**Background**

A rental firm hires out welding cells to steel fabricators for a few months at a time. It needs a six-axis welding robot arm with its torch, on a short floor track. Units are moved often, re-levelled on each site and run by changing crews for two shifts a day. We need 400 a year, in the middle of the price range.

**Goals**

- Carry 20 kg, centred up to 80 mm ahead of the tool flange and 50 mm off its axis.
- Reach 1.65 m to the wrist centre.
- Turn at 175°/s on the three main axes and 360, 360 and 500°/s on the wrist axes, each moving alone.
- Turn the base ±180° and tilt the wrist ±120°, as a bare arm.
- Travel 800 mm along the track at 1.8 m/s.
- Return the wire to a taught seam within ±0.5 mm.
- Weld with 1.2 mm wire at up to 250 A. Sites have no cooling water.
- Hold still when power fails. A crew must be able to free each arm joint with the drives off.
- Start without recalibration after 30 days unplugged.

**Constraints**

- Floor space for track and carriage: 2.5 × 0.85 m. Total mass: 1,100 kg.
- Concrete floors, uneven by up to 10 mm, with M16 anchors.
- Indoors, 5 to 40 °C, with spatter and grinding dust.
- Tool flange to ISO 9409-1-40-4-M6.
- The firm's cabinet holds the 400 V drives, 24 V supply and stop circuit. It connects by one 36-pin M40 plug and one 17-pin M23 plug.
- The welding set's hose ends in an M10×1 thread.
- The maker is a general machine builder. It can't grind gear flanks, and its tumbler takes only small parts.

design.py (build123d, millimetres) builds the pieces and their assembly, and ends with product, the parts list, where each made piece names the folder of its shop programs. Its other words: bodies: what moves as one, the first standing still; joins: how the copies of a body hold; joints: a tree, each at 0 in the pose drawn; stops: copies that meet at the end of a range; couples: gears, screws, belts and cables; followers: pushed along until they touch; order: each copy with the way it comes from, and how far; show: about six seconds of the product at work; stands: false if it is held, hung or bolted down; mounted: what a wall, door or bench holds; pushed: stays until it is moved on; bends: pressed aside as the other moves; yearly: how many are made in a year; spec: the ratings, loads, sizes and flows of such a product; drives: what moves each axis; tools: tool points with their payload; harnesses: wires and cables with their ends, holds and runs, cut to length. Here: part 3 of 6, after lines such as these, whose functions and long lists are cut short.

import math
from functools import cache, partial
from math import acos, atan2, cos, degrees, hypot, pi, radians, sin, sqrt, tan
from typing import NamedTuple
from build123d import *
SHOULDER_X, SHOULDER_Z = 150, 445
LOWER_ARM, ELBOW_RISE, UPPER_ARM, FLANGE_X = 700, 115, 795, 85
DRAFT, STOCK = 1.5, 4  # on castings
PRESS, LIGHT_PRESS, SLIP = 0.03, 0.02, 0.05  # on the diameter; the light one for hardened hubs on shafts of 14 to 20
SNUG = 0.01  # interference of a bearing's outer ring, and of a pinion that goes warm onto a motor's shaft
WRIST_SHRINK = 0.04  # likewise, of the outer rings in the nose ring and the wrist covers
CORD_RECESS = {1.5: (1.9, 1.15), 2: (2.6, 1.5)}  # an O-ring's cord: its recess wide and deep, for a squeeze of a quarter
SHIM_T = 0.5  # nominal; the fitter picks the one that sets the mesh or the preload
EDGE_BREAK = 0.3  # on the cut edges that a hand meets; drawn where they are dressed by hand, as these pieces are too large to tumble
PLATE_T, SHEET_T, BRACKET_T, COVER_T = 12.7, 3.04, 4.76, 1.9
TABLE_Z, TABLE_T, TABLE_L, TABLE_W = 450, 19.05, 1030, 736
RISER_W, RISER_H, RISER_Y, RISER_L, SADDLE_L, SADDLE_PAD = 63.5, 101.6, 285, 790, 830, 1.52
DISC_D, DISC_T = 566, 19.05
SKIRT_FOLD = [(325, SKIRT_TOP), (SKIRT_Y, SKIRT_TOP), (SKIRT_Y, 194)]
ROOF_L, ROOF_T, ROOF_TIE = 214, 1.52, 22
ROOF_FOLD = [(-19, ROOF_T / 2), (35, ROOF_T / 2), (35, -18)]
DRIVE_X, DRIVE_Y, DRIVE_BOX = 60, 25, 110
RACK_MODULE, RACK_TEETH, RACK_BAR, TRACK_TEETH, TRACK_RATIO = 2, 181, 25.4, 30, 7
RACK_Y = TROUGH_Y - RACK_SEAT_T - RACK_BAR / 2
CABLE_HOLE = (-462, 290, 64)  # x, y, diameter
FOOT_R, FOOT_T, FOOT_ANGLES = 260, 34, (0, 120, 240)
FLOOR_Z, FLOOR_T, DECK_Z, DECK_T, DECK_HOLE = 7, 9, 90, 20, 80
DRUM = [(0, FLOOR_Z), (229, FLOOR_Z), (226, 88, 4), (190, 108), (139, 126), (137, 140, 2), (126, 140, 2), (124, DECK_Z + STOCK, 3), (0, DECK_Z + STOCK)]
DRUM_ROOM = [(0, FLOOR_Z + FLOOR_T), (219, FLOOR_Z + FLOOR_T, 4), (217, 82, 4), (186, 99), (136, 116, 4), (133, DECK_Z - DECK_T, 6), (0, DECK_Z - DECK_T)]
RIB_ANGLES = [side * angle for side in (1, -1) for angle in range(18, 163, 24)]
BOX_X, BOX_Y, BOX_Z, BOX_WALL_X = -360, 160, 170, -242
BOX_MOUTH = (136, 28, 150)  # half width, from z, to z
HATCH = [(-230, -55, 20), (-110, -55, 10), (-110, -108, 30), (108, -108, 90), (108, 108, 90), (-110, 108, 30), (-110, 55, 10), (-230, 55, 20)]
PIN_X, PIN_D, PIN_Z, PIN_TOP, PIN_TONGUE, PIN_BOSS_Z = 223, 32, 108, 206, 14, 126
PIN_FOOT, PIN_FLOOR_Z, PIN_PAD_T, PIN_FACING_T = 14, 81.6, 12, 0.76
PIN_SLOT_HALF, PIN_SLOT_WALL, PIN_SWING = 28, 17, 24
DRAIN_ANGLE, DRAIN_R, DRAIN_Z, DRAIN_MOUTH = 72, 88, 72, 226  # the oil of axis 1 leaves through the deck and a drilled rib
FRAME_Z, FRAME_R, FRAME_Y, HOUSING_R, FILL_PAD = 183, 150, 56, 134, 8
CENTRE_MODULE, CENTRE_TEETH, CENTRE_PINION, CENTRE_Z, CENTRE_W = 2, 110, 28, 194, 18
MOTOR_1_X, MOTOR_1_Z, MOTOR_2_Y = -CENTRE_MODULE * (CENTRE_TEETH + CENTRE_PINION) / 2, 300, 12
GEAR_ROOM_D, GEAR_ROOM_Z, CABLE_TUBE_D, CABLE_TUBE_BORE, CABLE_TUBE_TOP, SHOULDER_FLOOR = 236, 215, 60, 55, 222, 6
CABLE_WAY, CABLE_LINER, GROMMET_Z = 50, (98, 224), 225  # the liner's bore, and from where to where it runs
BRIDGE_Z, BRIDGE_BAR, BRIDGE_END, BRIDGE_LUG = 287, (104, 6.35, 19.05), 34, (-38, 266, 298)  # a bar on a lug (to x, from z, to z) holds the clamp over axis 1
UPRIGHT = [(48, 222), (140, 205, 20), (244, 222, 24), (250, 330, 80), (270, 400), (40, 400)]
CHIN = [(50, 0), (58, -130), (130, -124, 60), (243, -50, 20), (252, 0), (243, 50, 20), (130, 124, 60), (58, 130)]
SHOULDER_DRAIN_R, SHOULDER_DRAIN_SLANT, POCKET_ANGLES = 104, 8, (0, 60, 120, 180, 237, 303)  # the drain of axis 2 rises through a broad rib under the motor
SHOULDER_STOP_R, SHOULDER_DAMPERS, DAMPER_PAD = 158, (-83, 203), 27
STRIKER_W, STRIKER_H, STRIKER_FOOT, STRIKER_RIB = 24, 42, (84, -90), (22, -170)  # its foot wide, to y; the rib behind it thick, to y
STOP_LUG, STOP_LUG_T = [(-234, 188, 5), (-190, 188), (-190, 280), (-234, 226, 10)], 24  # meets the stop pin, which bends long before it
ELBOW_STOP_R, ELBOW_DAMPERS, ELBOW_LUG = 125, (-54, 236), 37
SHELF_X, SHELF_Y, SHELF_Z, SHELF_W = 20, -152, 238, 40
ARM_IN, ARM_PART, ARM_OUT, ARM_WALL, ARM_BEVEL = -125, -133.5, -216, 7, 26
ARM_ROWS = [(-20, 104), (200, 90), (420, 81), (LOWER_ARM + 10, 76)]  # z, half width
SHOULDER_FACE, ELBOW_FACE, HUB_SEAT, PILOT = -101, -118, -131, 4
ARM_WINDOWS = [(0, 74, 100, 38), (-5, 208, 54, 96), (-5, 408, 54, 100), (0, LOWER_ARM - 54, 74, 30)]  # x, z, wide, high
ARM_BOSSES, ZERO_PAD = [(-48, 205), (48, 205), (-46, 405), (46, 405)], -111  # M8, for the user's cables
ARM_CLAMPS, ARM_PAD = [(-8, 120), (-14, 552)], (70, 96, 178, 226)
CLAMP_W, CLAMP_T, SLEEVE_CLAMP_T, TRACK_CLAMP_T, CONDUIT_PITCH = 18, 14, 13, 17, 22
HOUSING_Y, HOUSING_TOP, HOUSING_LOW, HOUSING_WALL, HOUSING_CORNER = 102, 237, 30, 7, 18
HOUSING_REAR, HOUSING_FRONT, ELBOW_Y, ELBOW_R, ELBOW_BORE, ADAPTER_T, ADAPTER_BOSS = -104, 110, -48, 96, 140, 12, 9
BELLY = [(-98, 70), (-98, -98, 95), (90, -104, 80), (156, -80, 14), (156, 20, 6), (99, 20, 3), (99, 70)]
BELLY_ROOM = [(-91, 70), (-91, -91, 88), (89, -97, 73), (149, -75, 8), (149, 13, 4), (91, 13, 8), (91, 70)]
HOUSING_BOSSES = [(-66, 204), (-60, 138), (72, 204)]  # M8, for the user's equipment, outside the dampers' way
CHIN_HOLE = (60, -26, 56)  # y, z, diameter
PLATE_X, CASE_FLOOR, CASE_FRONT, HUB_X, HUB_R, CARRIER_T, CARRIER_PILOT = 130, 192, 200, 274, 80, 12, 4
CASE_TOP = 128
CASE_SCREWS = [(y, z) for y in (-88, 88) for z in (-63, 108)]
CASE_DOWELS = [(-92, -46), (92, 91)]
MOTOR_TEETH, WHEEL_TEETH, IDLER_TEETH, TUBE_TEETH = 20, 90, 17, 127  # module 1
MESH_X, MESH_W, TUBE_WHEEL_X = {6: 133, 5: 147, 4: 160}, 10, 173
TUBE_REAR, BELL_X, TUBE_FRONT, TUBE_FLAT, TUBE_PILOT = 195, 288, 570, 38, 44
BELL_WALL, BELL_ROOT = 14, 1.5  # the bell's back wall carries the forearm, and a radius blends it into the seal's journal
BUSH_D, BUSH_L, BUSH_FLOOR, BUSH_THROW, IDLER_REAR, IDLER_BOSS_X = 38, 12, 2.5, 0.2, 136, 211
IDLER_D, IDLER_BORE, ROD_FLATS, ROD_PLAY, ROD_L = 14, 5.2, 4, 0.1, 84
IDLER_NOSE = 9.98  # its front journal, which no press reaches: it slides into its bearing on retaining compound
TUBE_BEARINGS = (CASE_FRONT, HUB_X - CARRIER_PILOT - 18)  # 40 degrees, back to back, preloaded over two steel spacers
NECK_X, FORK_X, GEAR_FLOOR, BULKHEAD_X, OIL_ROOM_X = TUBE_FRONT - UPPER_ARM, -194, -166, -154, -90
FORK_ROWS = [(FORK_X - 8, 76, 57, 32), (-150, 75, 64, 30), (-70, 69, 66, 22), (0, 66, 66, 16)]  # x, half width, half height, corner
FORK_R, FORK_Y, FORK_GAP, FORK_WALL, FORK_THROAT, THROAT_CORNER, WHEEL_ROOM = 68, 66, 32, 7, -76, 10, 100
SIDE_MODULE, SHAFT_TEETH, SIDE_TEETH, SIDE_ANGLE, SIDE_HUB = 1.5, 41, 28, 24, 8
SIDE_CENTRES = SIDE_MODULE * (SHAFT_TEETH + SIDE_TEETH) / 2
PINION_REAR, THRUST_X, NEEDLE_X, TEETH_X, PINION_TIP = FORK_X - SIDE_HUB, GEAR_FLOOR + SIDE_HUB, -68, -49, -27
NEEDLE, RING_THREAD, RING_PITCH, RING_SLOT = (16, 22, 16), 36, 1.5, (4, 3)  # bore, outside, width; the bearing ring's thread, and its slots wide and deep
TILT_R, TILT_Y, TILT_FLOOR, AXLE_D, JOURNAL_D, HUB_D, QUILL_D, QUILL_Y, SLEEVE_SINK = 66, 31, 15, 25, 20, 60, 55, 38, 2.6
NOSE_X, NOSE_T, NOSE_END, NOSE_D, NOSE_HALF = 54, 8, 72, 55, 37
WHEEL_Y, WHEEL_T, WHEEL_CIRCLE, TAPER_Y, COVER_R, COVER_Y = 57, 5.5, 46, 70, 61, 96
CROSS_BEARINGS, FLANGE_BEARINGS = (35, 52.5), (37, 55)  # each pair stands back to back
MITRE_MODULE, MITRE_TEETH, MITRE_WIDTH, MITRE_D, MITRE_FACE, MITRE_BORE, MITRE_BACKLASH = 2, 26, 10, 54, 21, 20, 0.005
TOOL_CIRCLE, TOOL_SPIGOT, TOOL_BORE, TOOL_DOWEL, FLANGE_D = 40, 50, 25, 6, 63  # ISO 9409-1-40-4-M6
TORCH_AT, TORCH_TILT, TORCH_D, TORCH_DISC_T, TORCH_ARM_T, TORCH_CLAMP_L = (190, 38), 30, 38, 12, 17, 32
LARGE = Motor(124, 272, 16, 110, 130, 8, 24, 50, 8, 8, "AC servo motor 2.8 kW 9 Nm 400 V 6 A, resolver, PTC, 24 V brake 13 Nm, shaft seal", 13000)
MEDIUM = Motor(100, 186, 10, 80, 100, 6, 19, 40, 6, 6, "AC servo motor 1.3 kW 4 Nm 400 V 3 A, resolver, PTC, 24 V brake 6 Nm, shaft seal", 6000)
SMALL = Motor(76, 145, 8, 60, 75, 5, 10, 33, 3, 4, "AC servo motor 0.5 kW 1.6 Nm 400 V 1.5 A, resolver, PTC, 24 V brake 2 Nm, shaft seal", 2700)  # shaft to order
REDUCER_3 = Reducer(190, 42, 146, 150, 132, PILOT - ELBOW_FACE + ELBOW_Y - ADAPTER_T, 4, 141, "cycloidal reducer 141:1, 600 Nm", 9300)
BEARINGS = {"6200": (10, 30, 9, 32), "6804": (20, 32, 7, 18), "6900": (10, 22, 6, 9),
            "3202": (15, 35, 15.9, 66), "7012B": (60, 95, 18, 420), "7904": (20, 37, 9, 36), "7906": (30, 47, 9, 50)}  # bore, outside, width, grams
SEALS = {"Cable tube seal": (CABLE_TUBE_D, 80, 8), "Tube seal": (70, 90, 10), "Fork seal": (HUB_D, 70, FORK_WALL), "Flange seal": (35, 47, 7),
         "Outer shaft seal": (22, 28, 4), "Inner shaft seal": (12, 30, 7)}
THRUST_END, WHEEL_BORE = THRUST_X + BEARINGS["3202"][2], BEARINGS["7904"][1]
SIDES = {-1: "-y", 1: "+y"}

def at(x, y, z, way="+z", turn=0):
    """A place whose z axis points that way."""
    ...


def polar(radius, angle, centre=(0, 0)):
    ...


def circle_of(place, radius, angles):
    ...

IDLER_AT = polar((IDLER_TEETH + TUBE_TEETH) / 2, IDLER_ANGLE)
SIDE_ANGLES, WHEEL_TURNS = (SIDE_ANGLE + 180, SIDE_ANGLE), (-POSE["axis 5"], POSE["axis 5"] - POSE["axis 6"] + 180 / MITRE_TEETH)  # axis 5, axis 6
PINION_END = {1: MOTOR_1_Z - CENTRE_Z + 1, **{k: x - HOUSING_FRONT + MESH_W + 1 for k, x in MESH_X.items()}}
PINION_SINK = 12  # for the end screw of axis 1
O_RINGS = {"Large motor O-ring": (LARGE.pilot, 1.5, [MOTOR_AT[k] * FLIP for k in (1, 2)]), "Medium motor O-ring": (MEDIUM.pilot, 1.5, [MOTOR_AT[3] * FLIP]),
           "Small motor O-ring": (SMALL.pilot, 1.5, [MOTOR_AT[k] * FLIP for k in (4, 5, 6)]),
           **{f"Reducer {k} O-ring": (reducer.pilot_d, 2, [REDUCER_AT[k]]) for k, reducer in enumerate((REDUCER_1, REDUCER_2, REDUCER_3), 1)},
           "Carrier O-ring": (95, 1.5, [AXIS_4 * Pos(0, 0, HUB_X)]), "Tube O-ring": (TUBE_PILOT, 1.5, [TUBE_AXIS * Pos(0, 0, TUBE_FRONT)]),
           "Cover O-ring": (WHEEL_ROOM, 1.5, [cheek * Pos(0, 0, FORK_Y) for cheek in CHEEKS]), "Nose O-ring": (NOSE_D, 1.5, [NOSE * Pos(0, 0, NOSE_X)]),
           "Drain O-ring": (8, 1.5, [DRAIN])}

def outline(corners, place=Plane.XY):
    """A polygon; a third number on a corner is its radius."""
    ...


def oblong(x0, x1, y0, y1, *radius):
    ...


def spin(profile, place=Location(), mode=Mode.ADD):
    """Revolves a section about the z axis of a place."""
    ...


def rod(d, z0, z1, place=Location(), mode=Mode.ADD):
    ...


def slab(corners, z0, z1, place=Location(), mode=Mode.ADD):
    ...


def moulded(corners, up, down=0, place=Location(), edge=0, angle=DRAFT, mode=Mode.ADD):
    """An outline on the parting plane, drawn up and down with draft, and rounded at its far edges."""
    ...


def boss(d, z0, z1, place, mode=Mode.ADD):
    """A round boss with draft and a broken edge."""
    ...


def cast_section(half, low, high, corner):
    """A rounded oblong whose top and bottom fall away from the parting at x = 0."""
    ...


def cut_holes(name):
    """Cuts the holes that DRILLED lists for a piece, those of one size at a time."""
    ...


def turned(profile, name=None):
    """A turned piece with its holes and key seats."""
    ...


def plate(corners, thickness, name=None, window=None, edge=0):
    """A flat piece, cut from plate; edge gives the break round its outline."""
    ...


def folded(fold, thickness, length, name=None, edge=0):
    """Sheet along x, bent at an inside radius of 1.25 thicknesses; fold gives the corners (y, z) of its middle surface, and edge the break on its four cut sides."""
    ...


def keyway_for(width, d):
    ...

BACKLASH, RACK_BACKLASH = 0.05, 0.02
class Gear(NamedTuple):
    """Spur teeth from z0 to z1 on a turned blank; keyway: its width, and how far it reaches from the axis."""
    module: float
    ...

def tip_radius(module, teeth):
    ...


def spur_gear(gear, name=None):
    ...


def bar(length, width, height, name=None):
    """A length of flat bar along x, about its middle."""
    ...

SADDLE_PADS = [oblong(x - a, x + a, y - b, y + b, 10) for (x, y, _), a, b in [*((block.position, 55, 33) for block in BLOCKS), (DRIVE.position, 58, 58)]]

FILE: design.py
def make_saddle():
    """Its underside is milled to one plane for the rail blocks and the gearbox"""
    blank = plate(oblong(-SADDLE_L / 2, SADDLE_L / 2, -RISER_Y - RISER_W / 2, RISER_Y + RISER_W / 2, 10), TABLE_T, "Saddle", oblong(-260, -60, -110, 110, 30))
    with BuildPart() as saddle:
        add(blank)
        for pad in SADDLE_PADS:
            slab(pad, 0, SADDLE_PAD, mode=Mode.SUBTRACT)
    return saddle.part


def make_harness_guard():
    return folded(ROOF_FOLD, ROOF_T, ROOF_L, "Harness guard")


def make_gearbox_shim():
    """Its thickness is picked to set the pinion's play in the rack"""
    half = DRIVE_BOX / 2 - 1
    return plate(oblong(-half, half, -half, half, 8), SADDLE_PAD, "Gearbox shim")


def make_riser():
    return bar(RISER_L, RISER_W, RISER_H, "Riser")


def make_table():
    with BuildPart() as table:
        slab(oblong(-TABLE_L / 2, TABLE_L / 2, -TABLE_W / 2, TABLE_W / 2, 2), 0, TABLE_T)
        rod(CABLE_HOLE[2], 0, TABLE_T, Pos(*CABLE_HOLE[:2]), Mode.SUBTRACT)
        cut_holes("Table")
    return table.part


def make_skirt():
    return folded(SKIRT_FOLD, SHEET_T, TABLE_L, "Skirt", EDGE_BREAK)


def make_name_plate():
    return plate(oblong(-88, 88, -18, 18, 2), 0.91)


def make_adapter_disc():
    return turned([(0, 0), (DISC_D / 2, 0), (DISC_D / 2, DISC_T), (0, DISC_T)], "Adapter disc")


# ================================================================ castings: each has a skin (with its stock), a cored room, and machined faces
ACROSS = at(0, 0, 0, "-y")  # sketches (x, z) on the arm's middle plane
FOOT = [(190, -66), (258, -56, 12), (281, -22, 30), (281, 22, 30), (258, 56, 12), (190, 66)]
FOOT_PAD = [(236, -34, 10), (268, -34, 6), (277, -20, 10), (277, 20, 10), (268, 34, 6), (236, 34, 10)]
PIN_SLOT = oblong(PIN_X - PIN_TONGUE / 2 - 0.2, PIN_X + PIN_TONGUE / 2 + 0.2, -PIN_SLOT_HALF, PIN_SLOT_HALF, 6)


@cache
def base_skin():
    with BuildPart() as skin:
        moulded(oblong(BOX_X - STOCK - 1.5, -150, -BOX_Y - 2, BOX_Y + 2, 10), BOX_Z - FLOOR_Z, place=Pos(0, 0, FLOOR_Z), edge=4, angle=1.1)
        moulded(oblong(BOX_X + 12, BOX_X + 76, -BOX_Y - 6, BOX_Y + 6, 3), BOX_Z - FLOOR_Z - 20, place=Pos(0, 0, FLOOR_Z), edge=1.5, angle=1.1)  # a ledge on each side
        slab([(-220, 180), (-193, 88, 6), (-140, 88), (-140, 180)], -170, 170, ACROSS, Mode.SUBTRACT)
        spin([(0, 92), (226, 92, 5), (234, 180), (0, 180)], mode=Mode.SUBTRACT)  # the frame's tail swings here
        spin(DRUM)
        for angle in RIB_ANGLES:
            turn = Rot(0, 0, angle)
            loft([outline([(132, -11), (192, -16), (192, 16), (132, 11)], Plane(turn * Pos(0, 0, 100))),
                  outline([(0, -8), (58, -13), (58, 13), (0, 8)], Plane(turn * Pos(134, 0, 136) * Rot(0, 19, 0)))], ruled=True)
        for angle in FOOT_ANGLES:
            turn = Rot(0, 0, angle)
            moulded(FOOT, FOOT_T - FLOOR_Z, place=turn * Pos(0, 0, FLOOR_Z), edge=3, angle=3)
            moulded(FOOT_PAD, 0, FLOOR_Z + STOCK, turn * Pos(0, 0, FLOOR_Z), angle=5)
            for y in (-40, 40):  # buttresses
                loft([outline(oblong(180, 258, y - 10, y + 10, 4), Plane(turn * Pos(0, 0, FOOT_T - 4))),
                      outline(oblong(184, 216, y - 7, y + 7, 4), Plane(turn * Pos(0, 0, 104)))], ruled=True)
        moulded(oblong(192, 245, -PIN_SLOT_HALF - PIN_SLOT_WALL, PIN_SLOT_HALF + PIN_SLOT_WALL, 10), PIN_BOSS_Z - 20, place=Pos(0, 0, 20), edge=3)
    return skin.part


@cache
def base_room():
    half, low, high = BOX_MOUTH
    with BuildPart() as room:
        spin(DRUM_ROOM)
        inside = Pos(0, 0, FLOOR_Z + FLOOR_T)
        moulded(oblong(BOX_X + 18, BOX_WALL_X, 7 - BOX_Y, BOX_Y - 7, 12), BOX_Z - FLOOR_Z - FLOOR_T - 8, place=inside, edge=5)
        moulded(oblong(-270, -140, -140, 140, 12), 63, place=inside, edge=5)
        moulded(oblong(190, 235, -32, 32, 10), 64, place=inside, edge=5)
        moulded(oblong(206, 250, -36, 36), 40, place=Pos(0, 0, PIN_FLOOR_Z - 10), mode=Mode.SUBTRACT)  # the floor of the stop pin's slot
        moulded(oblong(DRAIN_R - 12, 240, -13, 13, 8), 70, place=Rot(0, 0, DRAIN_ANGLE) * Pos(0, 0, DRAIN_Z - 13), mode=Mode.SUBTRACT)
        moulded(HATCH, 0, 45, inside * Pos(0, 0, 2), angle=3)
        moulded(oblong(BOX_X - 60, BOX_X + 30, -half, half), high - low, place=Pos(0, 0, low))
    return room.part


def make_base():
    with BuildPart() as base:
        add(base_skin())
        add(base_room(), mode=Mode.SUBTRACT)
        rod(600, -10, 0, mode=Mode.SUBTRACT)
        slab(oblong(BOX_X - 20, BOX_X, -170, 170), 0, 180, mode=Mode.SUBTRACT)
        slab(PIN_SLOT, PIN_FLOOR_Z, PIN_BOSS_Z, mode=Mode.SUBTRACT)
        cut_holes("Base")
    return base.part


FRAME_HUB = at(SHOULDER_X, 0, SHOULDER_Z, "-y")
FRAME_POCKET = [(*polar(98, -25), 8), (*polar(125, -26), 8), (*polar(126, 0), 60), (*polar(125, 26), 8), (*polar(98, 25), 8), (*polar(98, 0), 60)]


@cache
def frame_skin():
    side, low = FRAME_Y + STOCK, FRAME_Z - STOCK
    with BuildPart() as skin:
        spin([(0, 170), (FRAME_R, 170), (FRAME_R, 224, 5), (0, 232)])
        rod(128, 170, 250, Pos(MOTOR_1_X, 0, 0))
        loft([outline([(30 + (x - 35) * 0.5, y * 0.9, *r) for x, y, *r in CHIN], Plane.XY.offset(192)), outline(CHIN, Plane.XY.offset(222)),
              outline([(x + (5 if x < 100 else -1), y * 0.97, *r) for x, y, *r in CHIN], Plane.XY.offset(262))], ruled=True)
        slab([(0, low - 1.8), (160, low + 1.2), (160, 236), (0, 262), (-160, 236), (-160, low + 1.2)], -220, 290, at(0, 0, 0, "+x"), Mode.INTERSECT)
        moulded(oblong(MOTOR_1_X - 65, MOTOR_1_X + 65, 216, MOTOR_1_Z + STOCK + 2, 6), 65, 65, ACROSS, 4)
        moulded(UPRIGHT, FRAME_Y - 2, FRAME_Y - 2, ACROSS, 6)
        spin([(0, -FRAME_Y), (HOUSING_R - 2, -FRAME_Y, 4), (HOUSING_R, 0), (HOUSING_R - 2, side, 10), (0, side)], FRAME_HUB)
        for angle in SHOULDER_DAMPERS:
            moulded(oblong(112, SHOULDER_STOP_R + DAMPER_PAD - 3, 3 - DAMPER_PAD, DAMPER_PAD - 3, 20), side, 4, FRAME_HUB * Rot(0, 0, angle), 2)
        moulded(oblong(MOTOR_1_X + 58, *BRIDGE_LUG), 6, SLEEVE_CLAMP_T, ACROSS, 1)  # carries the cable bridge
        moulded(oblong(-22, 22, HOUSING_R - 14, HOUSING_R + FILL_PAD + 0.5, 3), FRAME_Y - 6, 8, FRAME_HUB, 2)  # pad round the filler plug
        moulded(STOP_LUG, STOP_LUG_T / 2, STOP_LUG_T / 2, ACROSS, 2)
        moulded(oblong(SHELF_X - 25, SHELF_X + 25, 192, 222, 6), -SHELF_Y - 128, place=at(0, -130, 0, "-y"), angle=3)
        spin([(0, SHOULDER_FLOOR), (97.5, SHOULDER_FLOOR, 1.5), (99.5, side + 1), (0, side + 1)], FRAME_HUB, Mode.SUBTRACT)
        spin([(0, -MOTOR_2_Y - STOCK), (87, -MOTOR_2_Y - STOCK, 3), (89, -FRAME_Y - 1), (0, -FRAME_Y - 1)], FRAME_HUB, Mode.SUBTRACT)
        for angle in POCKET_ANGLES:  # pockets between ribs
            moulded(FRAME_POCKET, 56, 0, FRAME_HUB * Rot(0, 0, angle) * Pos(0, 0, -FRAME_Y - 1), 4, 2, Mode.SUBTRACT)
        for x in (58, 152):
            moulded(oblong(x, x + 84, 268, 306, 10), 55, place=at(0, FRAME_Y, 0, "-y"), edge=4, angle=2, mode=Mode.SUBTRACT)
    return skin.part


@cache
def frame_room():
    with BuildPart() as room:
        spin([(0, 136), (GEAR_ROOM_D / 2 - STOCK, 140), (GEAR_ROOM_D / 2 - STOCK, GEAR_ROOM_Z - STOCK, 3), (0, GEAR_ROOM_Z - STOCK)])
        spin([(0, CENTRE_Z - 4), (41, CENTRE_Z - 4, 4), (44, 335), (0, 337)], Pos(MOTOR_1_X, 0, 0))
    return room.part


def make_frame():
    with BuildPart() as frame:
        add(frame_skin())
        add(frame_room(), mode=Mode.SUBTRACT)
        rod(500, 160, FRAME_Z, mode=Mode.SUBTRACT)
        slab(oblong(MOTOR_1_X - 70, MOTOR_1_X + 70, -70, 70), MOTOR_1_Z, MOTOR_1_Z + 10, mode=Mode.SUBTRACT)
        rod(2 * HOUSING_R + 2, FRAME_Y, FRAME_Y + 10, FRAME_HUB, Mode.SUBTRACT)
        for angle in SHOULDER_DAMPERS:
            slab(oblong(112, SHOULDER_STOP_R + DAMPER_PAD, -DAMPER_PAD, DAMPER_PAD, 10), FRAME_Y, FRAME_Y + 10, FRAME_HUB * Rot(0, 0, angle), Mode.SUBTRACT)
        slab(oblong(SHELF_X - 30, SHELF_X + 30, 188, 226), -SHELF_Y, 10 - SHELF_Y, ACROSS, Mode.SUBTRACT)
        cut_holes("Frame")
    return frame.part


def arm_section(z, half, wall=0):
    """The lower arm's box section, with its broad outer bevels."""
    w, inner, outer, bevel = half - wall, ARM_IN - wall, ARM_OUT + wall, ARM_BEVEL - 0.6 * wall
    side = [(w - 1, inner, 8), (w, ARM_PART - wall), (w - 1.5, outer + bevel, 8), (w - 1.5 - bevel, outer, 8)]
    return outline(side + [(-x, *rest) for x, *rest in side[::-1]], Plane.XY.offset(z))


ARM_HUBS = [(0, 108, 60, SHOULDER_FACE, HUB_SEAT), (LOWER_ARM, 82, 42, ELBOW_FACE, HUB_SEAT - 4)]  # z, radius, its dome's, face, screw seat


@cache
def lower_arm_skin():
    with BuildPart() as skin:
        loft([arm_section(*row) for row in ARM_ROWS], ruled=True)
        slab([(ARM_IN + 1, -14), (ARM_OUT - 1, 4), (ARM_OUT - 1, LOWER_ARM - 18), (ARM_IN + 1, LOWER_ARM + 6)], -120, 120, at(0, 0, 0, "+x"), Mode.INTERSECT)
        for z, radius, dome, face, seat in ARM_HUBS:
            hub, floor = at(0, 0, z, "-y"), 3 - seat
            spin([(0, -face - STOCK), (radius - 1.5, -face - STOCK), (radius, -ARM_PART), (radius - 1, 160, 3), (radius - 10, 160, 2),
                  (radius - 13, floor, 2), (dome + 4, floor, 2), (dome - 2, 185), (dome - 18, -ARM_OUT - 3), (0, -ARM_OUT - 3)], hub)
        for wide, y in (STRIKER_FOOT, (STRIKER_W + 3, -FRAME_Y - 4)):  # meets the shoulder's dampers
            high = STRIKER_H + wide / 20
            moulded(oblong(-wide / 2, wide / 2, -high / 2, high / 2, 6), y - ARM_IN + 2, place=at(0, ARM_IN - 2, SHOULDER_STOP_R, "+y"), edge=3)
        (x, low, wide, _), (_, high, _, _) = ARM_WINDOWS[1:3]
        moulded(oblong(x - wide / 2 + 4, x + wide / 2 - 4, low, high), 2.5, place=at(0, ARM_OUT + 1, 0, "-y"), angle=20)  # the band over the cables
        for angle in ELBOW_DAMPERS:
            x, z = polar(ELBOW_STOP_R, angle, (0, LOWER_ARM))
            moulded(oblong(x - 15, x + 15, z - 17, z + 17, 12), 20, ARM_IN - ARM_PART, at(0, ARM_PART, 0, "-y"), 1.5)
        moulded(oblong(*ARM_PAD, 4), 54, 4, at(0, ARM_PART, 0, "-y"), 2)  # calibration pad
        moulded(oblong(-16, 16, ZERO_PAD, -100, 2), 20, 24, at(0, ARM_PART, 0, "-y"), 1)  # pad for the zero label
        for x, z in ARM_CLAMPS:
            moulded(oblong(x - 36, x + 36, z - 12, z + 12, 5), 5, place=at(0, ARM_OUT + 1, 0, "-y"), angle=10)
        for x, z in ARM_BOSSES:
            boss(20, -ARM_OUT - 6, 7 - ARM_OUT, at(x, 0, z, "-y"))
    return skin.part

@cache
def lower_arm_room():
    with BuildPart() as room:
        loft([arm_section(*row, ARM_WALL) for row in ARM_ROWS], ruled=True)
        slab([(ARM_IN, 112), (HUB_SEAT - 3, 104), (HUB_SEAT - 3, 14), (ARM_OUT, 14), (ARM_OUT, LOWER_ARM - 28), (HUB_SEAT - 7, LOWER_ARM - 28),
              (HUB_SEAT - 7, LOWER_ARM - 80), (ARM_IN, LOWER_ARM - 95)], -120, 120, at(0, 0, 0, "+x"), Mode.INTERSECT)
        for z, _, dome, _, _ in ARM_HUBS:
            spin([(0, 120), (dome + 6, 120), (dome - 2, 185), (dome - 18, -ARM_OUT), (0, -ARM_OUT)], at(0, 0, z, "-y"), Mode.SUBTRACT)
        for x, z in (polar(ELBOW_STOP_R, angle, (0, LOWER_ARM)) for angle in ELBOW_DAMPERS):
            boss(22, 120, 152, at(x, 0, z, "-y"), Mode.SUBTRACT)
        moulded(oblong(-120, 120, -STRIKER_RIB[0] / 2, STRIKER_RIB[0] / 2), ARM_IN - STRIKER_RIB[1], place=at(0, ARM_IN, SHOULDER_STOP_R, "-y"), angle=4, mode=Mode.SUBTRACT)
        for x, z, wide, high in ARM_WINDOWS:
            moulded(oblong(x - wide / 2, x + wide / 2, z - high / 2, z + high / 2, min(wide, high) / 2 - 1), 40, place=at(0, ARM_OUT + ARM_WALL + 2, 0, "-y"), angle=3)
        for z, _, dome, face, _ in ARM_HUBS:  # each dome has a core of its own
            spin([(0, -face - 40), (dome - 4, -face - 40), (dome - 2, -face - STOCK), (dome - 10, 183), (dome - 23, -ARM_OUT - 11), (0, -ARM_OUT - 11)], at(0, 0, z, "-y"))
    return room.part


def make_lower_arm():
    with BuildPart() as arm:
        add(lower_arm_skin())
        add(lower_arm_room(), mode=Mode.SUBTRACT)
        for z, radius, _, face, _ in ARM_HUBS:
            rod(2 * radius + 4, face, face + 10, at(0, 0, z, "+y"), Mode.SUBTRACT)
        cut_holes("Lower arm")
    return arm.part


ALONG = at(0, 0, 0, "+x")  # sketches (y, z) across the upper arm
REAR_MOUTH = cast_section(82, 84, 222, 16)


@cache
def arm_housing_skin():
    with BuildPart() as skin:
        slab(cast_section(HOUSING_Y, HOUSING_LOW, HOUSING_TOP, HOUSING_CORNER), -130, 130, ALONG)
        moulded([(HOUSING_REAR - 6, 250), (HOUSING_REAR - 6, 62, 10), (-80, 20), (HOUSING_FRONT + 6, 20), (HOUSING_FRONT + 6, 250)], 110, 110, ACROSS, mode=Mode.INTERSECT)
        moulded(BELLY, -ELBOW_Y - 1, HOUSING_Y - 2, ACROSS, 3)
        spin([(0, -ELBOW_Y - 1), (ELBOW_R + 3, -ELBOW_Y - 1), (ELBOW_R + 5, 110), (0, 110)], ACROSS, Mode.SUBTRACT)  # room for the reducer
        boss(2 * ELBOW_R, 30, STOCK - ELBOW_Y, ACROSS)
        boss(2 * ELBOW_R - 4, HOUSING_Y - 10, HOUSING_Y + STOCK, at(0, 0, 0, "+y"))
        moulded(oblong(ELBOW_STOP_R - 20, ELBOW_STOP_R + 4, -10, 10, 6), 24, place=at(0, 5 - HOUSING_Y, 0, "-y", ELBOW_LUG), edge=2, angle=6)  # meets the elbow's dampers
        moulded([(70, 128, 3), (106, 100, 3), (106, 128, 3)], 17, place=at(0, 5 - HOUSING_Y, 0, "-y"), edge=1, angle=3)  # calibration ledge, outside the dampers' way
        for x in (-60, 20):
            moulded(oblong(x - 12, x + 12, HOUSING_TOP - 6, HOUSING_TOP + 6, 3), 12, 12, ACROSS, 2)
        for x, z in HOUSING_BOSSES:
            for way in SIDES.values():
                boss(18, HOUSING_Y - 3, HOUSING_Y + 3, at(x, 0, z, way))
        moulded(oblong(140, BELLY[3][0] + 3, -70, -46, 3), 38, 8, ACROSS, 1.5)  # pad for the cable bracket
    return skin.part


@cache
def arm_housing_room():
    half = HOUSING_Y - HOUSING_WALL
    with BuildPart() as room:
        slab(cast_section(half, HOUSING_LOW + HOUSING_WALL, HOUSING_TOP - HOUSING_WALL, 12), HOUSING_REAR + 16, HOUSING_FRONT + 40, ALONG)
        for y, z in CASE_SCREWS:
            slab(oblong(y - 9 - 12 * (y < 0), y + 9 + 12 * (y > 0), z - 9 - 16 * (z < 0), z + 9 + 12 * (z > 0), 8), HOUSING_FRONT - 28, HOUSING_FRONT + 50, at(0, 0, ELBOW_RISE, "+x"), Mode.SUBTRACT)
        for y, z in CASE_DOWELS:
            slab(oblong(y - 7, y + 7, z - 12, z + 12, 4), HOUSING_FRONT - 18, HOUSING_FRONT + 50, at(0, 0, ELBOW_RISE, "+x"), Mode.SUBTRACT)
        slab(REAR_MOUTH, HOUSING_REAR - 40, 0, ALONG)
        moulded(BELLY_ROOM, -ELBOW_Y - 8, half - 2, ACROSS)
        spin([(0, -ELBOW_Y - 24), (ELBOW_R - 2, -ELBOW_Y - 24, 3), (ELBOW_R, -ELBOW_Y - 9), (ELBOW_R + 10, -ELBOW_Y - 9, 4), (ELBOW_R + 12, 110), (0, 110)], ACROSS, Mode.SUBTRACT)
        rod(2 * ELBOW_R - 4, HOUSING_Y - 10, HOUSING_Y, at(0, 0, 0, "+y"), Mode.SUBTRACT)
        boss(ELBOW_BORE - 6, 0, 85, ACROSS)
        rod(CHIN_HOLE[2], -14, 30, at(BELLY[3][0], *CHIN_HOLE[:2], "+x"))
        boss(ELBOW_BORE + 10, 60, HOUSING_Y + 35, at(0, 0, 0, "+y"))
    return room.part


def make_arm_housing():
    with BuildPart() as housing:
        add(arm_housing_skin())
        add(arm_housing_room(), mode=Mode.SUBTRACT)
        slab(oblong(-130, 130, 0, 250), HOUSING_REAR - 10, HOUSING_REAR, ALONG, Mode.SUBTRACT)
        slab(oblong(-130, 130, HOUSING_LOW - 5, 250), HOUSING_FRONT, HOUSING_FRONT + 10, ALONG, Mode.SUBTRACT)
        slab(oblong(-60, 30, -80, -30), BELLY[3][0], BELLY[3][0] + 10, ALONG, Mode.SUBTRACT)
        rod(2 * ELBOW_R + 2, -ELBOW_Y, 10 - ELBOW_Y, ACROSS, Mode.SUBTRACT)
        rod(2 * ELBOW_R, HOUSING_Y, HOUSING_Y + 10, at(0, 0, 0, "+y"), Mode.SUBTRACT)
        cut_holes("Arm housing")
    return housing.part


REAR_OUTLINE = oblong(-HOUSING_Y + 1, HOUSING_Y - 1, 68, HOUSING_TOP - 2, HOUSING_CORNER)


@cache
def rear_cover_skin():
    with BuildPart() as skin:
        loft([outline(REAR_OUTLINE, Plane.XY.offset(-3)), outline(oblong(-100, 100, 69, 234, 18), Plane.XY.offset(8)),
              outline(oblong(-82, 82, 100, 216, 18), Plane.XY.offset(21))], ruled=True)
    return skin.part


def rear_cover_room():
    with BuildPart(mode=Mode.PRIVATE) as room:
        mouth = oblong(-82, 82, 84, 222, 14)
        loft([outline(mouth, Plane.XY.offset(-3)), outline(oblong(-74, 74, 104, 210, 14), Plane.XY.offset(15))])
        fillet(room.edges().group_by(Axis.Z)[-1], 4)
        moulded(mouth, 0, 20, Pos(0, 0, -3), angle=3)
    return room.part


def make_rear_cover():
    with BuildPart() as cover:
        add(rear_cover_skin())
        add(rear_cover_room(), mode=Mode.SUBTRACT)
        split(bisect_by=Plane.XY)
        cut_holes("Rear cover")
    return cover.part


ELBOW_CUP = [(0, -3), (93, -3), (92, 7, 1.5), (78, 7, 1), (76, 54, 8), (0, 54)]
ELBOW_CUP_ROOM = [(0, -28), (72, -28), (73, -3), (71, 49, 5), (0, 49)]


def make_elbow_cover():
    with BuildPart() as cover:
        spin(ELBOW_CUP)
        spin(ELBOW_CUP_ROOM, mode=Mode.SUBTRACT)
        split(bisect_by=Plane.XY)
        cut_holes("Elbow cover")
    return cover.part


CASE_OUTLINE = oblong(-HOUSING_Y, HOUSING_Y, HOUSING_LOW - ELBOW_RISE, CASE_TOP, HOUSING_CORNER)


@cache
def gear_case_skin():
    rear = PLATE_X - 3
    with BuildPart() as skin:
        loft([outline(CASE_OUTLINE, Plane.XY.offset(rear)), outline(oblong(-100.5, 100.5, -83.5, CASE_TOP - 1.5, 18), Plane.XY.offset(176)),
              outline(oblong(-84, 84, -82.5, CASE_TOP - 3, 46), Plane.XY.offset(CASE_FRONT))], ruled=True)
        for y, z in CASE_SCREWS:  # scallops for the screw heads
            a, b = (1 if y > 0 else -1), (1 if z > 0 else -1)
            moulded(oblong(*sorted((y - 17 * a, y + 40 * a)), *sorted((z - 17 * b, z + 45 * b)), 15), 0, 40, Pos(0, 0, 208), 3, 3, Mode.SUBTRACT)
        spin([(0, 180), (HUB_R + 2, 180), (HUB_R, HUB_X + 3), (0, HUB_X + 3)])
        for y in (-30, 30):
            moulded(oblong(y - 10, y + 10, 66, CASE_TOP - 14, 6), 16, place=Pos(0, 0, CASE_FRONT - 2), edge=3, angle=6)
        boss(BUSH_D + 12, CASE_FLOOR, IDLER_BOSS_X, Pos(*IDLER_AT))
        moulded(oblong(-16, 16, -HUB_R - 11, -70, 5), HUB_X + 3 - rear, place=Pos(0, 0, rear), angle=1.2)  # pad for the zero label
    return skin.part


def gear_case_room():
    with BuildPart(mode=Mode.PRIVATE) as room:
        moulded(oblong(-76, 76, -72, 121, 44), CASE_FLOOR - PLATE_X + 3, 25, Pos(0, 0, PLATE_X - 3), 3)
        spin([(0, 180), (40.5, 180), (40.5, CASE_FRONT + 3), (44.5, CASE_FRONT + 3), (44.5, CASE_FRONT + 22), (56, CASE_FRONT + 22, 2), (57, IDLER_BOSS_X - 2, 3),
              (HUB_R - 9, IDLER_BOSS_X - 2, 3), (HUB_R - 10, HUB_X - 21, 4), (57, HUB_X - 21), (54, HUB_X - 26), (44.5, HUB_X - 26), (44.5, HUB_X + 3), (43, HUB_X + 28), (0, HUB_X + 28)])
    return room.part


def make_gear_case():
    with BuildPart() as case:
        add(gear_case_skin())
        add(gear_case_room(), mode=Mode.SUBTRACT)
        rod(400, PLATE_X, HUB_X, mode=Mode.INTERSECT)
        cut_holes("Gear case")
    return case.part


TUBE_JOURNAL = [(16, TUBE_REAR), (30, TUBE_REAR, 1), (30, HUB_X - CARRIER_PILOT), (35, HUB_X - CARRIER_PILOT, 1), (35, BELL_X), (82, BELL_X)]


@cache
def tube_skin():
    with BuildPart() as skin:
        revolve(outline([(0, TUBE_REAR - 4), (33, TUBE_REAR - 3), (33, HUB_X - 14, 5), (38, HUB_X - 7), (38, BELL_X - 8, 3), (78, BELL_X - 2.5), (78, BELL_X + 12, 14),
                         (50, BELL_X + 42, 24), (41, TUBE_FRONT - 16, 20), (45, TUBE_FRONT - 6), (45, TUBE_FRONT + 3), (0, TUBE_FRONT + 4.5)], Plane.XZ), Axis.Z)
        moulded(oblong(-70, -40, BELL_X + 16, BELL_X + 46, 5), 11, 11, ALONG, 2)  # calibration lug
        for side in (-1, 1):  # the flats that carry the maker's name
            slab([(side * 60, BELL_X + 38), (side * (TUBE_FLAT + 3), BELL_X + 58, 20), (side * (TUBE_FLAT - 4), TUBE_FRONT - 24, 10), (side * 60, TUBE_FRONT + 2)], -60, 60, ACROSS, Mode.SUBTRACT)
    return skin.part


def tube_room():
    with BuildPart(mode=Mode.PRIVATE) as room:
        revolve(outline([(0, TUBE_REAR - 41), (16, TUBE_REAR - 40), (16, TUBE_REAR + 20), (22, TUBE_REAR + 30), (22, HUB_X), (28, BELL_X + BELL_WALL, 6), (61, BELL_X + BELL_WALL + 1, 4),
                         (38, BELL_X + 42), (27, TUBE_FRONT - 42), (19, TUBE_FRONT - 26), (19, TUBE_FRONT + 40), (0, TUBE_FRONT + 41)], Plane.XZ), Axis.Z)
    return room.part


def make_tube():
    with BuildPart() as tube:
        add(tube_skin())
        add(tube_room(), mode=Mode.SUBTRACT)
        spin([(10, TUBE_REAR - 10), (10, TUBE_REAR), *TUBE_JOURNAL[1:], (82, TUBE_REAR - 10)], mode=Mode.SUBTRACT)
        fillet(tube.edges().filter_by(GeomType.CIRCLE).filter_by_position(Axis.Z, BELL_X - 0.1, BELL_X + 0.1).sort_by(SortBy.RADIUS)[0], BELL_ROOT)
        rod(120, TUBE_FRONT, TUBE_FRONT + 10, mode=Mode.SUBTRACT)
        cut_holes("Tube")
    return tube.part


@cache
def wrist_neck_skin():
    _, wide, high, corner = FORK_ROWS[0]
    with BuildPart() as skin:
        loft([outline(oblong(-w, w, -h, h, r), Plane.XY.offset(z)) for z, w, h, r in
              ((NECK_X - 7, 40, 40, 38), (FORK_X - 14, wide - 4, high - 2, corner + 2), (FORK_X + STOCK, wide, high + 1.5, corner))], ruled=True)
    return skin.part


def make_wrist_neck():
    with BuildPart() as neck:
        add(wrist_neck_skin())
        spin([(0, NECK_X - 4), ((TUBE_PILOT - SLIP) / 2, NECK_X - 4), ((TUBE_PILOT - SLIP) / 2, NECK_X), (100, NECK_X), (100, FORK_X), (0, FORK_X)], mode=Mode.INTERSECT)
        cut_holes("Wrist neck")
    return neck.part


FORK_SLOT = [(90, -FORK_GAP), (90, FORK_GAP), (FORK_THROAT, FORK_GAP, THROAT_CORNER), (FORK_THROAT, -FORK_GAP, THROAT_CORNER)]


@cache
def wrist_fork_skin():
    with BuildPart() as skin:
        spin([(0, -FORK_Y - 5), (FORK_R, -FORK_Y - 5, 9), (FORK_R, FORK_Y + 5, 9), (0, FORK_Y + 5)], ACROSS)
        moulded(oblong(-100, 100, -FORK_Y - STOCK, FORK_Y + STOCK), 80, 80, mode=Mode.INTERSECT)
        loft([outline(cast_section(high, -wide, wide, corner), Plane(at(x, 0, 0, "+x", 90))) for x, wide, high, corner in FORK_ROWS], ruled=True)
        moulded([(-168, -70), (-50, -85), (-50, 85), (-168, 70)], 8, 8, angle=25)  # the ridge along each side
        moulded(oblong(FORK_X - 5, 100, -100, 100), 80, 80, mode=Mode.INTERSECT)
        for way in (1, -1):
            loft([outline(oblong(FORK_THROAT + gap, 100, gap - FORK_GAP, FORK_GAP - gap, 10), Plane.XY.offset(z)) for z, gap in ((0, 5), (way * 70, 2.5))], mode=Mode.SUBTRACT)
            # the throat is bevelled, so that the tool clears it at the stop
            loft([outline(oblong(FORK_THROAT - back, 0, -half, half, 8), Plane.XY.offset(way * z)) for z, back, half in ((48, -6, 26), (70, 16, 28))], mode=Mode.SUBTRACT)
    return skin.part


def wrist_fork_room():
    """The oil room, and the gear room behind its bulkhead"""
    half, pinions = (OIL_ROOM_X - BULKHEAD_X) / 2, circle_of(ALONG, SIDE_CENTRES, SIDE_ANGLES)
    with BuildPart(mode=Mode.PRIVATE) as room:
        moulded(oblong(-62, 62, -57, 57, 24), half, half, at(BULKHEAD_X + half, 0, 0, "+x"), 5)
        for place in pinions:
            boss(46, BULKHEAD_X - 1, THRUST_END + 6, place, Mode.SUBTRACT)
        slab(cast_section(69, -44, 44, 20), FORK_X - 50, FORK_X - 3, ALONG)
        moulded(oblong(FORK_X - 45, 0, -69, 69), 80, 80, mode=Mode.INTERSECT)
        rod(56, FORK_X - 4, GEAR_FLOOR - 3, ALONG)
        slab(oblong(-SIDE_CENTRES, SIDE_CENTRES, -10.5, 10.5), FORK_X - 4, GEAR_FLOOR - 3, ALONG * Rot(0, 0, SIDE_ANGLE))
        for place in pinions:
            spin([(0, FORK_X - 4), (20, FORK_X - 4), (20, GEAR_FLOOR - 3), (11, GEAR_FLOOR - 3), (11, THRUST_END + 8), (0, THRUST_END + 8)], place)
    return room.part


def make_wrist_fork():
    with BuildPart() as fork:
        add(wrist_fork_skin())
        add(wrist_fork_room(), mode=Mode.SUBTRACT)
        slab(oblong(FORK_X - 20, FORK_X, -90, 90), -80, 80, mode=Mode.SUBTRACT)
        slab(FORK_SLOT, -80, 80, mode=Mode.SUBTRACT)
        cut_holes("Wrist fork")
    return fork.part


# ================================================================ gears
def plain_gear(module, teeth, bore, z0, z1, hub, low, high, keyway, nose=0.3):
    """Teeth from z0 to z1 on a hub that runs from low to high, where its nose is chamfered."""
    tip = tip_radius(module, teeth)
    under = [(hub / 2, low, 0.3), (hub / 2, z0)] if low < z0 else []
    over = [(hub / 2, z1), (hub / 2, high, nose)] if high > z1 else []
    return Gear(module, teeth, z0, z1, [(bore / 2, low, 0.5), *under, (tip, z0), (tip, z1), *over, (bore / 2, high, 0.5)], keyway)


def counterbored(gear, d, depth, way=1):
    """Its bore is widened at the end that looks that way."""
    *blank, (radius, end, edge) = gear.blank[::way]
    return gear._replace(blank=[*blank, (d / 2, end, edge), (d / 2, end - way * depth), (radius, end - way * depth)][::way])


TRACK_PINION_Y = RACK_Y - RACK_BAR / 2 - DRIVE_Y
CENTRE_TIP, IDLER_TIP, TUBE_TIP = tip_radius(CENTRE_MODULE, CENTRE_TEETH), tip_radius(1, IDLER_TEETH), tip_radius(1, TUBE_TEETH)
GEARS_CUT = {
    "Track pinion": plain_gear(RACK_MODULE, TRACK_TEETH, 25 - PRESS, TRACK_PINION_Y, TRACK_PINION_Y + 22, 45, TRACK_PINION_Y - 5, TRACK_PINION_Y + 22, (8, 15.8))._replace(backlash=RACK_BACKLASH),
    "Centre gear": Gear(CENTRE_MODULE, CENTRE_TEETH, 0, CENTRE_W, [(38 - PRESS, 0, 1), (CENTRE_TIP, 0), (CENTRE_TIP, CENTRE_W), (38 - PRESS, CENTRE_W, 1)], (10, 41.3)),
    "Axis 1 pinion": counterbored(plain_gear(CENTRE_MODULE, CENTRE_PINION, LARGE.shaft - SNUG, PINION_END[1] - CENTRE_W - 2, PINION_END[1], 42, 6, PINION_END[1], (8, 15.3)), 33, PINION_SINK),
    **{f"Axis {k} pinion": plain_gear(1, MOTOR_TEETH, SMALL.shaft - SNUG, PINION_END[k] - MESH_W - 2, PINION_END[k], 17, 18, PINION_END[k], keyway_for(SMALL.key, SMALL.shaft))
       for k in MESH_X},
    "Idler wheel": plain_gear(1, WHEEL_TEETH, IDLER_D - LIGHT_PRESS, 0, MESH_W, 25, -MESH_W, MESH_W + 2, keyway_for(4, IDLER_D)),
    "Small bore wheel": plain_gear(1, WHEEL_TEETH, 10 - SNUG, 0, MESH_W, 17, -3, MESH_W + 2, keyway_for(3, 10)),
    "Large bore wheel": counterbored(plain_gear(1, WHEEL_TEETH, 20 - LIGHT_PRESS, 0, MESH_W, 34, 0, TUBE_WHEEL_X - MESH_X[5], keyway_for(6, 20), 4), SEALS["Inner shaft seal"][1], 8, -1),
    "Idler shaft": Gear(1, IDLER_TEETH, TUBE_WHEEL_X - 1, CASE_FLOOR - 2,
                        [(IDLER_BORE / 2, IDLER_REAR - 9), (5, IDLER_REAR - 9, 0.5), (5, IDLER_REAR), (IDLER_D / 2, IDLER_REAR, 0.3), (IDLER_D / 2, TUBE_WHEEL_X - 1), (IDLER_TIP, TUBE_WHEEL_X - 1),
                         (IDLER_TIP, CASE_FLOOR - 2), (6.5, CASE_FLOOR - 2), (6.5, CASE_FLOOR), (IDLER_NOSE / 2, CASE_FLOOR), (IDLER_NOSE / 2, CASE_FLOOR + 9, 0.5), (IDLER_BORE / 2, CASE_FLOOR + 9)]),
    "Tube wheel": Gear(1, TUBE_TEETH, 0, 16, [(16 - SNUG / 2, 0, 0.5), (TUBE_TIP, 0), (TUBE_TIP, 16), (35, 16), (35, CASE_FRONT - TUBE_WHEEL_X, 0.5), (30 + SLIP / 2, CASE_FRONT - TUBE_WHEEL_X, 0.5),
                                              (30 + SLIP / 2, TUBE_REAR - TUBE_WHEEL_X), (14, TUBE_REAR - TUBE_WHEEL_X), (14, 7), (16 - SNUG / 2, 7)]),
    "Outer shaft gear": plain_gear(SIDE_MODULE, SHAFT_TEETH, 20 - LIGHT_PRESS, 2, 2 + MESH_W, 27, 0, 5 + MESH_W, keyway_for(6, 20)),
    "Inner shaft gear": plain_gear(SIDE_MODULE, SHAFT_TEETH, 10 - SNUG, 2, 2 + MESH_W, 17, 0, 2 + MESH_W, keyway_for(3, 10)),
    "Side gear": plain_gear(SIDE_MODULE, SIDE_TEETH, 15 - SNUG, 2, 2 + MESH_W, 23, -SIDE_HUB, THRUST_X - FORK_X, keyway_for(5, 15)),
}


def make_track_pinion():
    return spur_gear(GEARS_CUT["Track pinion"])


def make_centre_gear():
    return spur_gear(GEARS_CUT["Centre gear"])


def make_axis_1_pinion():
    return spur_gear(GEARS_CUT["Axis 1 pinion"])


def make_axis_4_pinion():
    return spur_gear(GEARS_CUT["Axis 4 pinion"])


def make_axis_5_pinion():
    return spur_gear(GEARS_CUT["Axis 5 pinion"])


def make_axis_6_pinion():
    return spur_gear(GEARS_CUT["Axis 6 pinion"])


def make_idler_wheel():
    return spur_gear(GEARS_CUT["Idler wheel"])


def make_small_bore_wheel():
    return spur_gear(GEARS_CUT["Small bore wheel"])


def make_large_bore_wheel():
    return spur_gear(GEARS_CUT["Large bore wheel"])


def make_idler_shaft():
    return spur_gear(GEARS_CUT["Idler shaft"], "Idler shaft")


def make_tube_wheel():
    return spur_gear(GEARS_CUT["Tube wheel"], "Tube wheel")


def make_outer_shaft_gear():
    return spur_gear(GEARS_CUT["Outer shaft gear"])


def make_inner_shaft_gear():
    return spur_gear(GEARS_CUT["Inner shaft gear"])


def make_side_gear():
    return spur_gear(GEARS_CUT["Side gear"])


# ================================================================ turned pieces: (radius, z, chamfer)
def sleeve(bore, outside, z0, z1, edge=0.3):
    return oblong(bore / 2, outside / 2, z0, z1, edge)


def recess_corners(name, z, way):
    """An O-ring's recess in a turned section, from the bore out to the face at z, which looks that way."""
    bore, cord, _ = O_RINGS[name]
    wide, deep = CORD_RECESS[cord]
    return [(bore / 2, z - way * deep), (bore / 2 + wide, z - way * deep), (bore / 2 + wide, z)]


COVER_SEAT = TAPER_Y + 15.25 + SHIM_T
SEAL_TRACK, SEAL_TRACK_END, JOURNAL_R, AXLE_END = (HUB_D - SLIP) / 2, FORK_GAP + FORK_WALL + 1, (JOURNAL_D + SNUG) / 2, TAPER_Y + 14


def back_to_back(number, places, collar, ends, edge=0.3, tight=SNUG):
    """The bore for a pair of bearings with a collar between them, from its far end."""
    _, outside, width, _ = BEARINGS[number]
    seat, near = (outside - tight) / 2, places[0] + width
    return [(seat, ends[1], 0.3), (seat, places[1]), (collar / 2, places[1], edge), (collar / 2, near, edge), (seat, near), (seat, ends[0], 0.3)]


def stepped(bore, seat, middle, x0, x1, x2, x3):
    """A drive shaft: a chamfered seat at each end, and a shoulder behind each."""
    return [(bore / 2, x0), (seat / 2, x0, 0.5), (seat / 2, x1), (middle / 2, x1, 0.4), (middle / 2, x2, 0.4), (seat / 2, x2), (seat / 2, x3, 0.5), (bore / 2, x3)]


TURNED = {
    "Motor adapter": [*recess_corners("Medium motor O-ring", -ADAPTER_BOSS, -1), ((ELBOW_BORE - SLIP) / 2, -ADAPTER_BOSS, 1), ((ELBOW_BORE - SLIP) / 2, 0),
                      (REDUCER_3.flange_d / 2, 0, 1), (REDUCER_3.flange_d / 2, ADAPTER_T, 1), *recess_corners("Reducer 3 O-ring", ADAPTER_T, 1)[::-1],
                      (REDUCER_3.pilot_d / 2, ADAPTER_T - 5), (MEDIUM.pilot / 2, ADAPTER_T - 5)],
    "Seal carrier": [(43, -CARRIER_PILOT), ((95 - SLIP) / 2, -CARRIER_PILOT, 0.3), ((95 - SLIP) / 2, 0), (HUB_R - 1, 0, 1), (HUB_R - 1, CARRIER_T, 1), (45, CARRIER_T, 0.5), (45, CARRIER_T - 10), (43, CARRIER_T - 10)],
    "Idler bush": [(0, -BUSH_L), ((BUSH_D - PRESS) / 2, -BUSH_L, 0.3), ((BUSH_D - PRESS) / 2, 0, 0.3), (12, 0), (12, BUSH_FLOOR - BUSH_L), (0, BUSH_FLOOR - BUSH_L)],
    # the harnesses glide on it, and not on the steel tube of reducer 1 or its rims
    "Cable liner": [(CABLE_WAY / 2, CABLE_LINER[0], 1.5), (CABLE_TUBE_BORE / 2 + PRESS, CABLE_LINER[0], 0.5), (CABLE_TUBE_BORE / 2 + PRESS, CABLE_TUBE_TOP),
                    (CABLE_TUBE_D / 2 - 0.5, CABLE_TUBE_TOP), (CABLE_TUBE_D / 2 - 0.5, CABLE_LINER[1], 0.5), (CABLE_WAY / 2, CABLE_LINER[1], 2)],
    "Outer shaft": stepped(13.4, 20, 22, MESH_X[5] + 8, TUBE_WHEEL_X + 7, UPPER_ARM + FORK_X - 7, UPPER_ARM + FORK_X + MESH_W + 5),
    "Inner shaft": stepped(0, 10, 12, PLATE_X - 6, MESH_X[6] + MESH_W + 2, UPPER_ARM + GEAR_FLOOR - MESH_W - 2, UPPER_ARM + GEAR_FLOOR + 6),
    "Tube spacer": sleeve(60.3, 69, TUBE_BEARINGS[0] + 18, TUBE_BEARINGS[1]),  # all spacers are faced to their bearings' preload at assembly
    "Outer tube spacer": sleeve(85, 94.8, TUBE_BEARINGS[0] + 18, TUBE_BEARINGS[1]),
    "Flange spacer": sleeve(30.2, 35, FLANGE_BEARINGS[0] + 9, FLANGE_BEARINGS[1]),
    "Axle spacer": sleeve(JOURNAL_D + 0.2, AXLE_D, 0, CROSS_BEARINGS[1] - CROSS_BEARINGS[0] - 9),
    "Bearing ring": [(13.5, 0, 0.3), (RING_THREAD / 2, 0, 0.6), (RING_THREAD / 2, SIDE_HUB, 0.6), (13.5, SIDE_HUB, 1)],
    # the axle of axis 5: one piece from taper bearing to taper bearing, through the tilt housing and the hollow cross shaft
    "Tilt hub": [(0, -AXLE_END), (JOURNAL_R, -AXLE_END, 1), (JOURNAL_R, SHIM_T - CROSS_BEARINGS[0]), (AXLE_D / 2, SHIM_T - CROSS_BEARINGS[0], 0.5), (AXLE_D / 2, TILT_Y),
                 (SEAL_TRACK, TILT_Y, 0.3), (SEAL_TRACK, SEAL_TRACK_END, 1), (QUILL_D / 2, SEAL_TRACK_END), (QUILL_D / 2, WHEEL_Y, 0.3), ((WHEEL_BORE - SNUG) / 2, WHEEL_Y),
                 ((WHEEL_BORE - SNUG) / 2, WHEEL_Y + WHEEL_T - 0.5, 0.5), (AXLE_D / 2, WHEEL_Y + WHEEL_T - 0.5), (AXLE_D / 2, TAPER_Y, 0.3), (JOURNAL_R, TAPER_Y), (JOURNAL_R, AXLE_END, 1), (0, AXLE_END)],
    "Seal sleeve": [(QUILL_D / 2 + 0.5, TILT_Y - SLEEVE_SINK), (SEAL_TRACK, TILT_Y - SLEEVE_SINK, 0.3), (SEAL_TRACK, SEAL_TRACK_END, 1), (QUILL_D / 2 + 0.5, SEAL_TRACK_END)],
    # its bearings stand out at both ends, and centre the mitre gear and the hypoid wheel
    "Cross shaft": [(QUILL_D / 2, QUILL_Y, 0.3), (QUILL_D / 2, WHEEL_Y, 0.3), *back_to_back("7904", CROSS_BEARINGS, AXLE_D + 1, (QUILL_Y, WHEEL_Y), 3)],
    # axis 6 is built in it on the bench, and goes into the tilt housing as one unit
    "Nose ring": [((NOSE_D - SLIP) / 2, FLANGE_BEARINGS[0], 1), ((NOSE_D - SLIP) / 2, NOSE_X), (47, NOSE_X), (47, NOSE_X + NOSE_T), (TILT_Y - 0.5, NOSE_X + NOSE_T), (TILT_Y - 0.5, NOSE_END, 0.5),
                  *back_to_back("7906", FLANGE_BEARINGS, 42, (FLANGE_BEARINGS[0], NOSE_END), tight=WRIST_SHRINK)],
    "Tool flange": [(0, MITRE_FACE + 1), (MITRE_BORE / 2, MITRE_FACE + 1, 0.5), (MITRE_BORE / 2, FLANGE_BEARINGS[0] + 0.5), (15, FLANGE_BEARINGS[0] + 0.5, 0.5), (15, FLANGE_BEARINGS[1] + 9),
                    (17.5, FLANGE_BEARINGS[1] + 9, 0.5), (17.5, FLANGE_X - 11), (FLANGE_D / 2, FLANGE_X - 11, 0.5), (FLANGE_D / 2, FLANGE_X - 4, 0.5), (TOOL_SPIGOT / 2, FLANGE_X - 4),
                    (TOOL_SPIGOT / 2, FLANGE_X, 0.5), (TOOL_BORE / 2, FLANGE_X, 0.5), (TOOL_BORE / 2, FLANGE_X - 6), (0, FLANGE_X - 6)],
    "Stop pin": [(0, -PIN_FOOT), (PIN_D / 2, -PIN_FOOT, 3), (PIN_D / 2, PIN_TOP - PIN_Z, 2), (0, PIN_TOP - PIN_Z)],
    "Torch disc": [(0, 0), ((TOOL_SPIGOT + SLIP) / 2, 0), ((TOOL_SPIGOT + SLIP) / 2, -3, 0.5), (33, -3, 0.5), (33, TORCH_DISC_T, 1.5), (0, TORCH_DISC_T)],
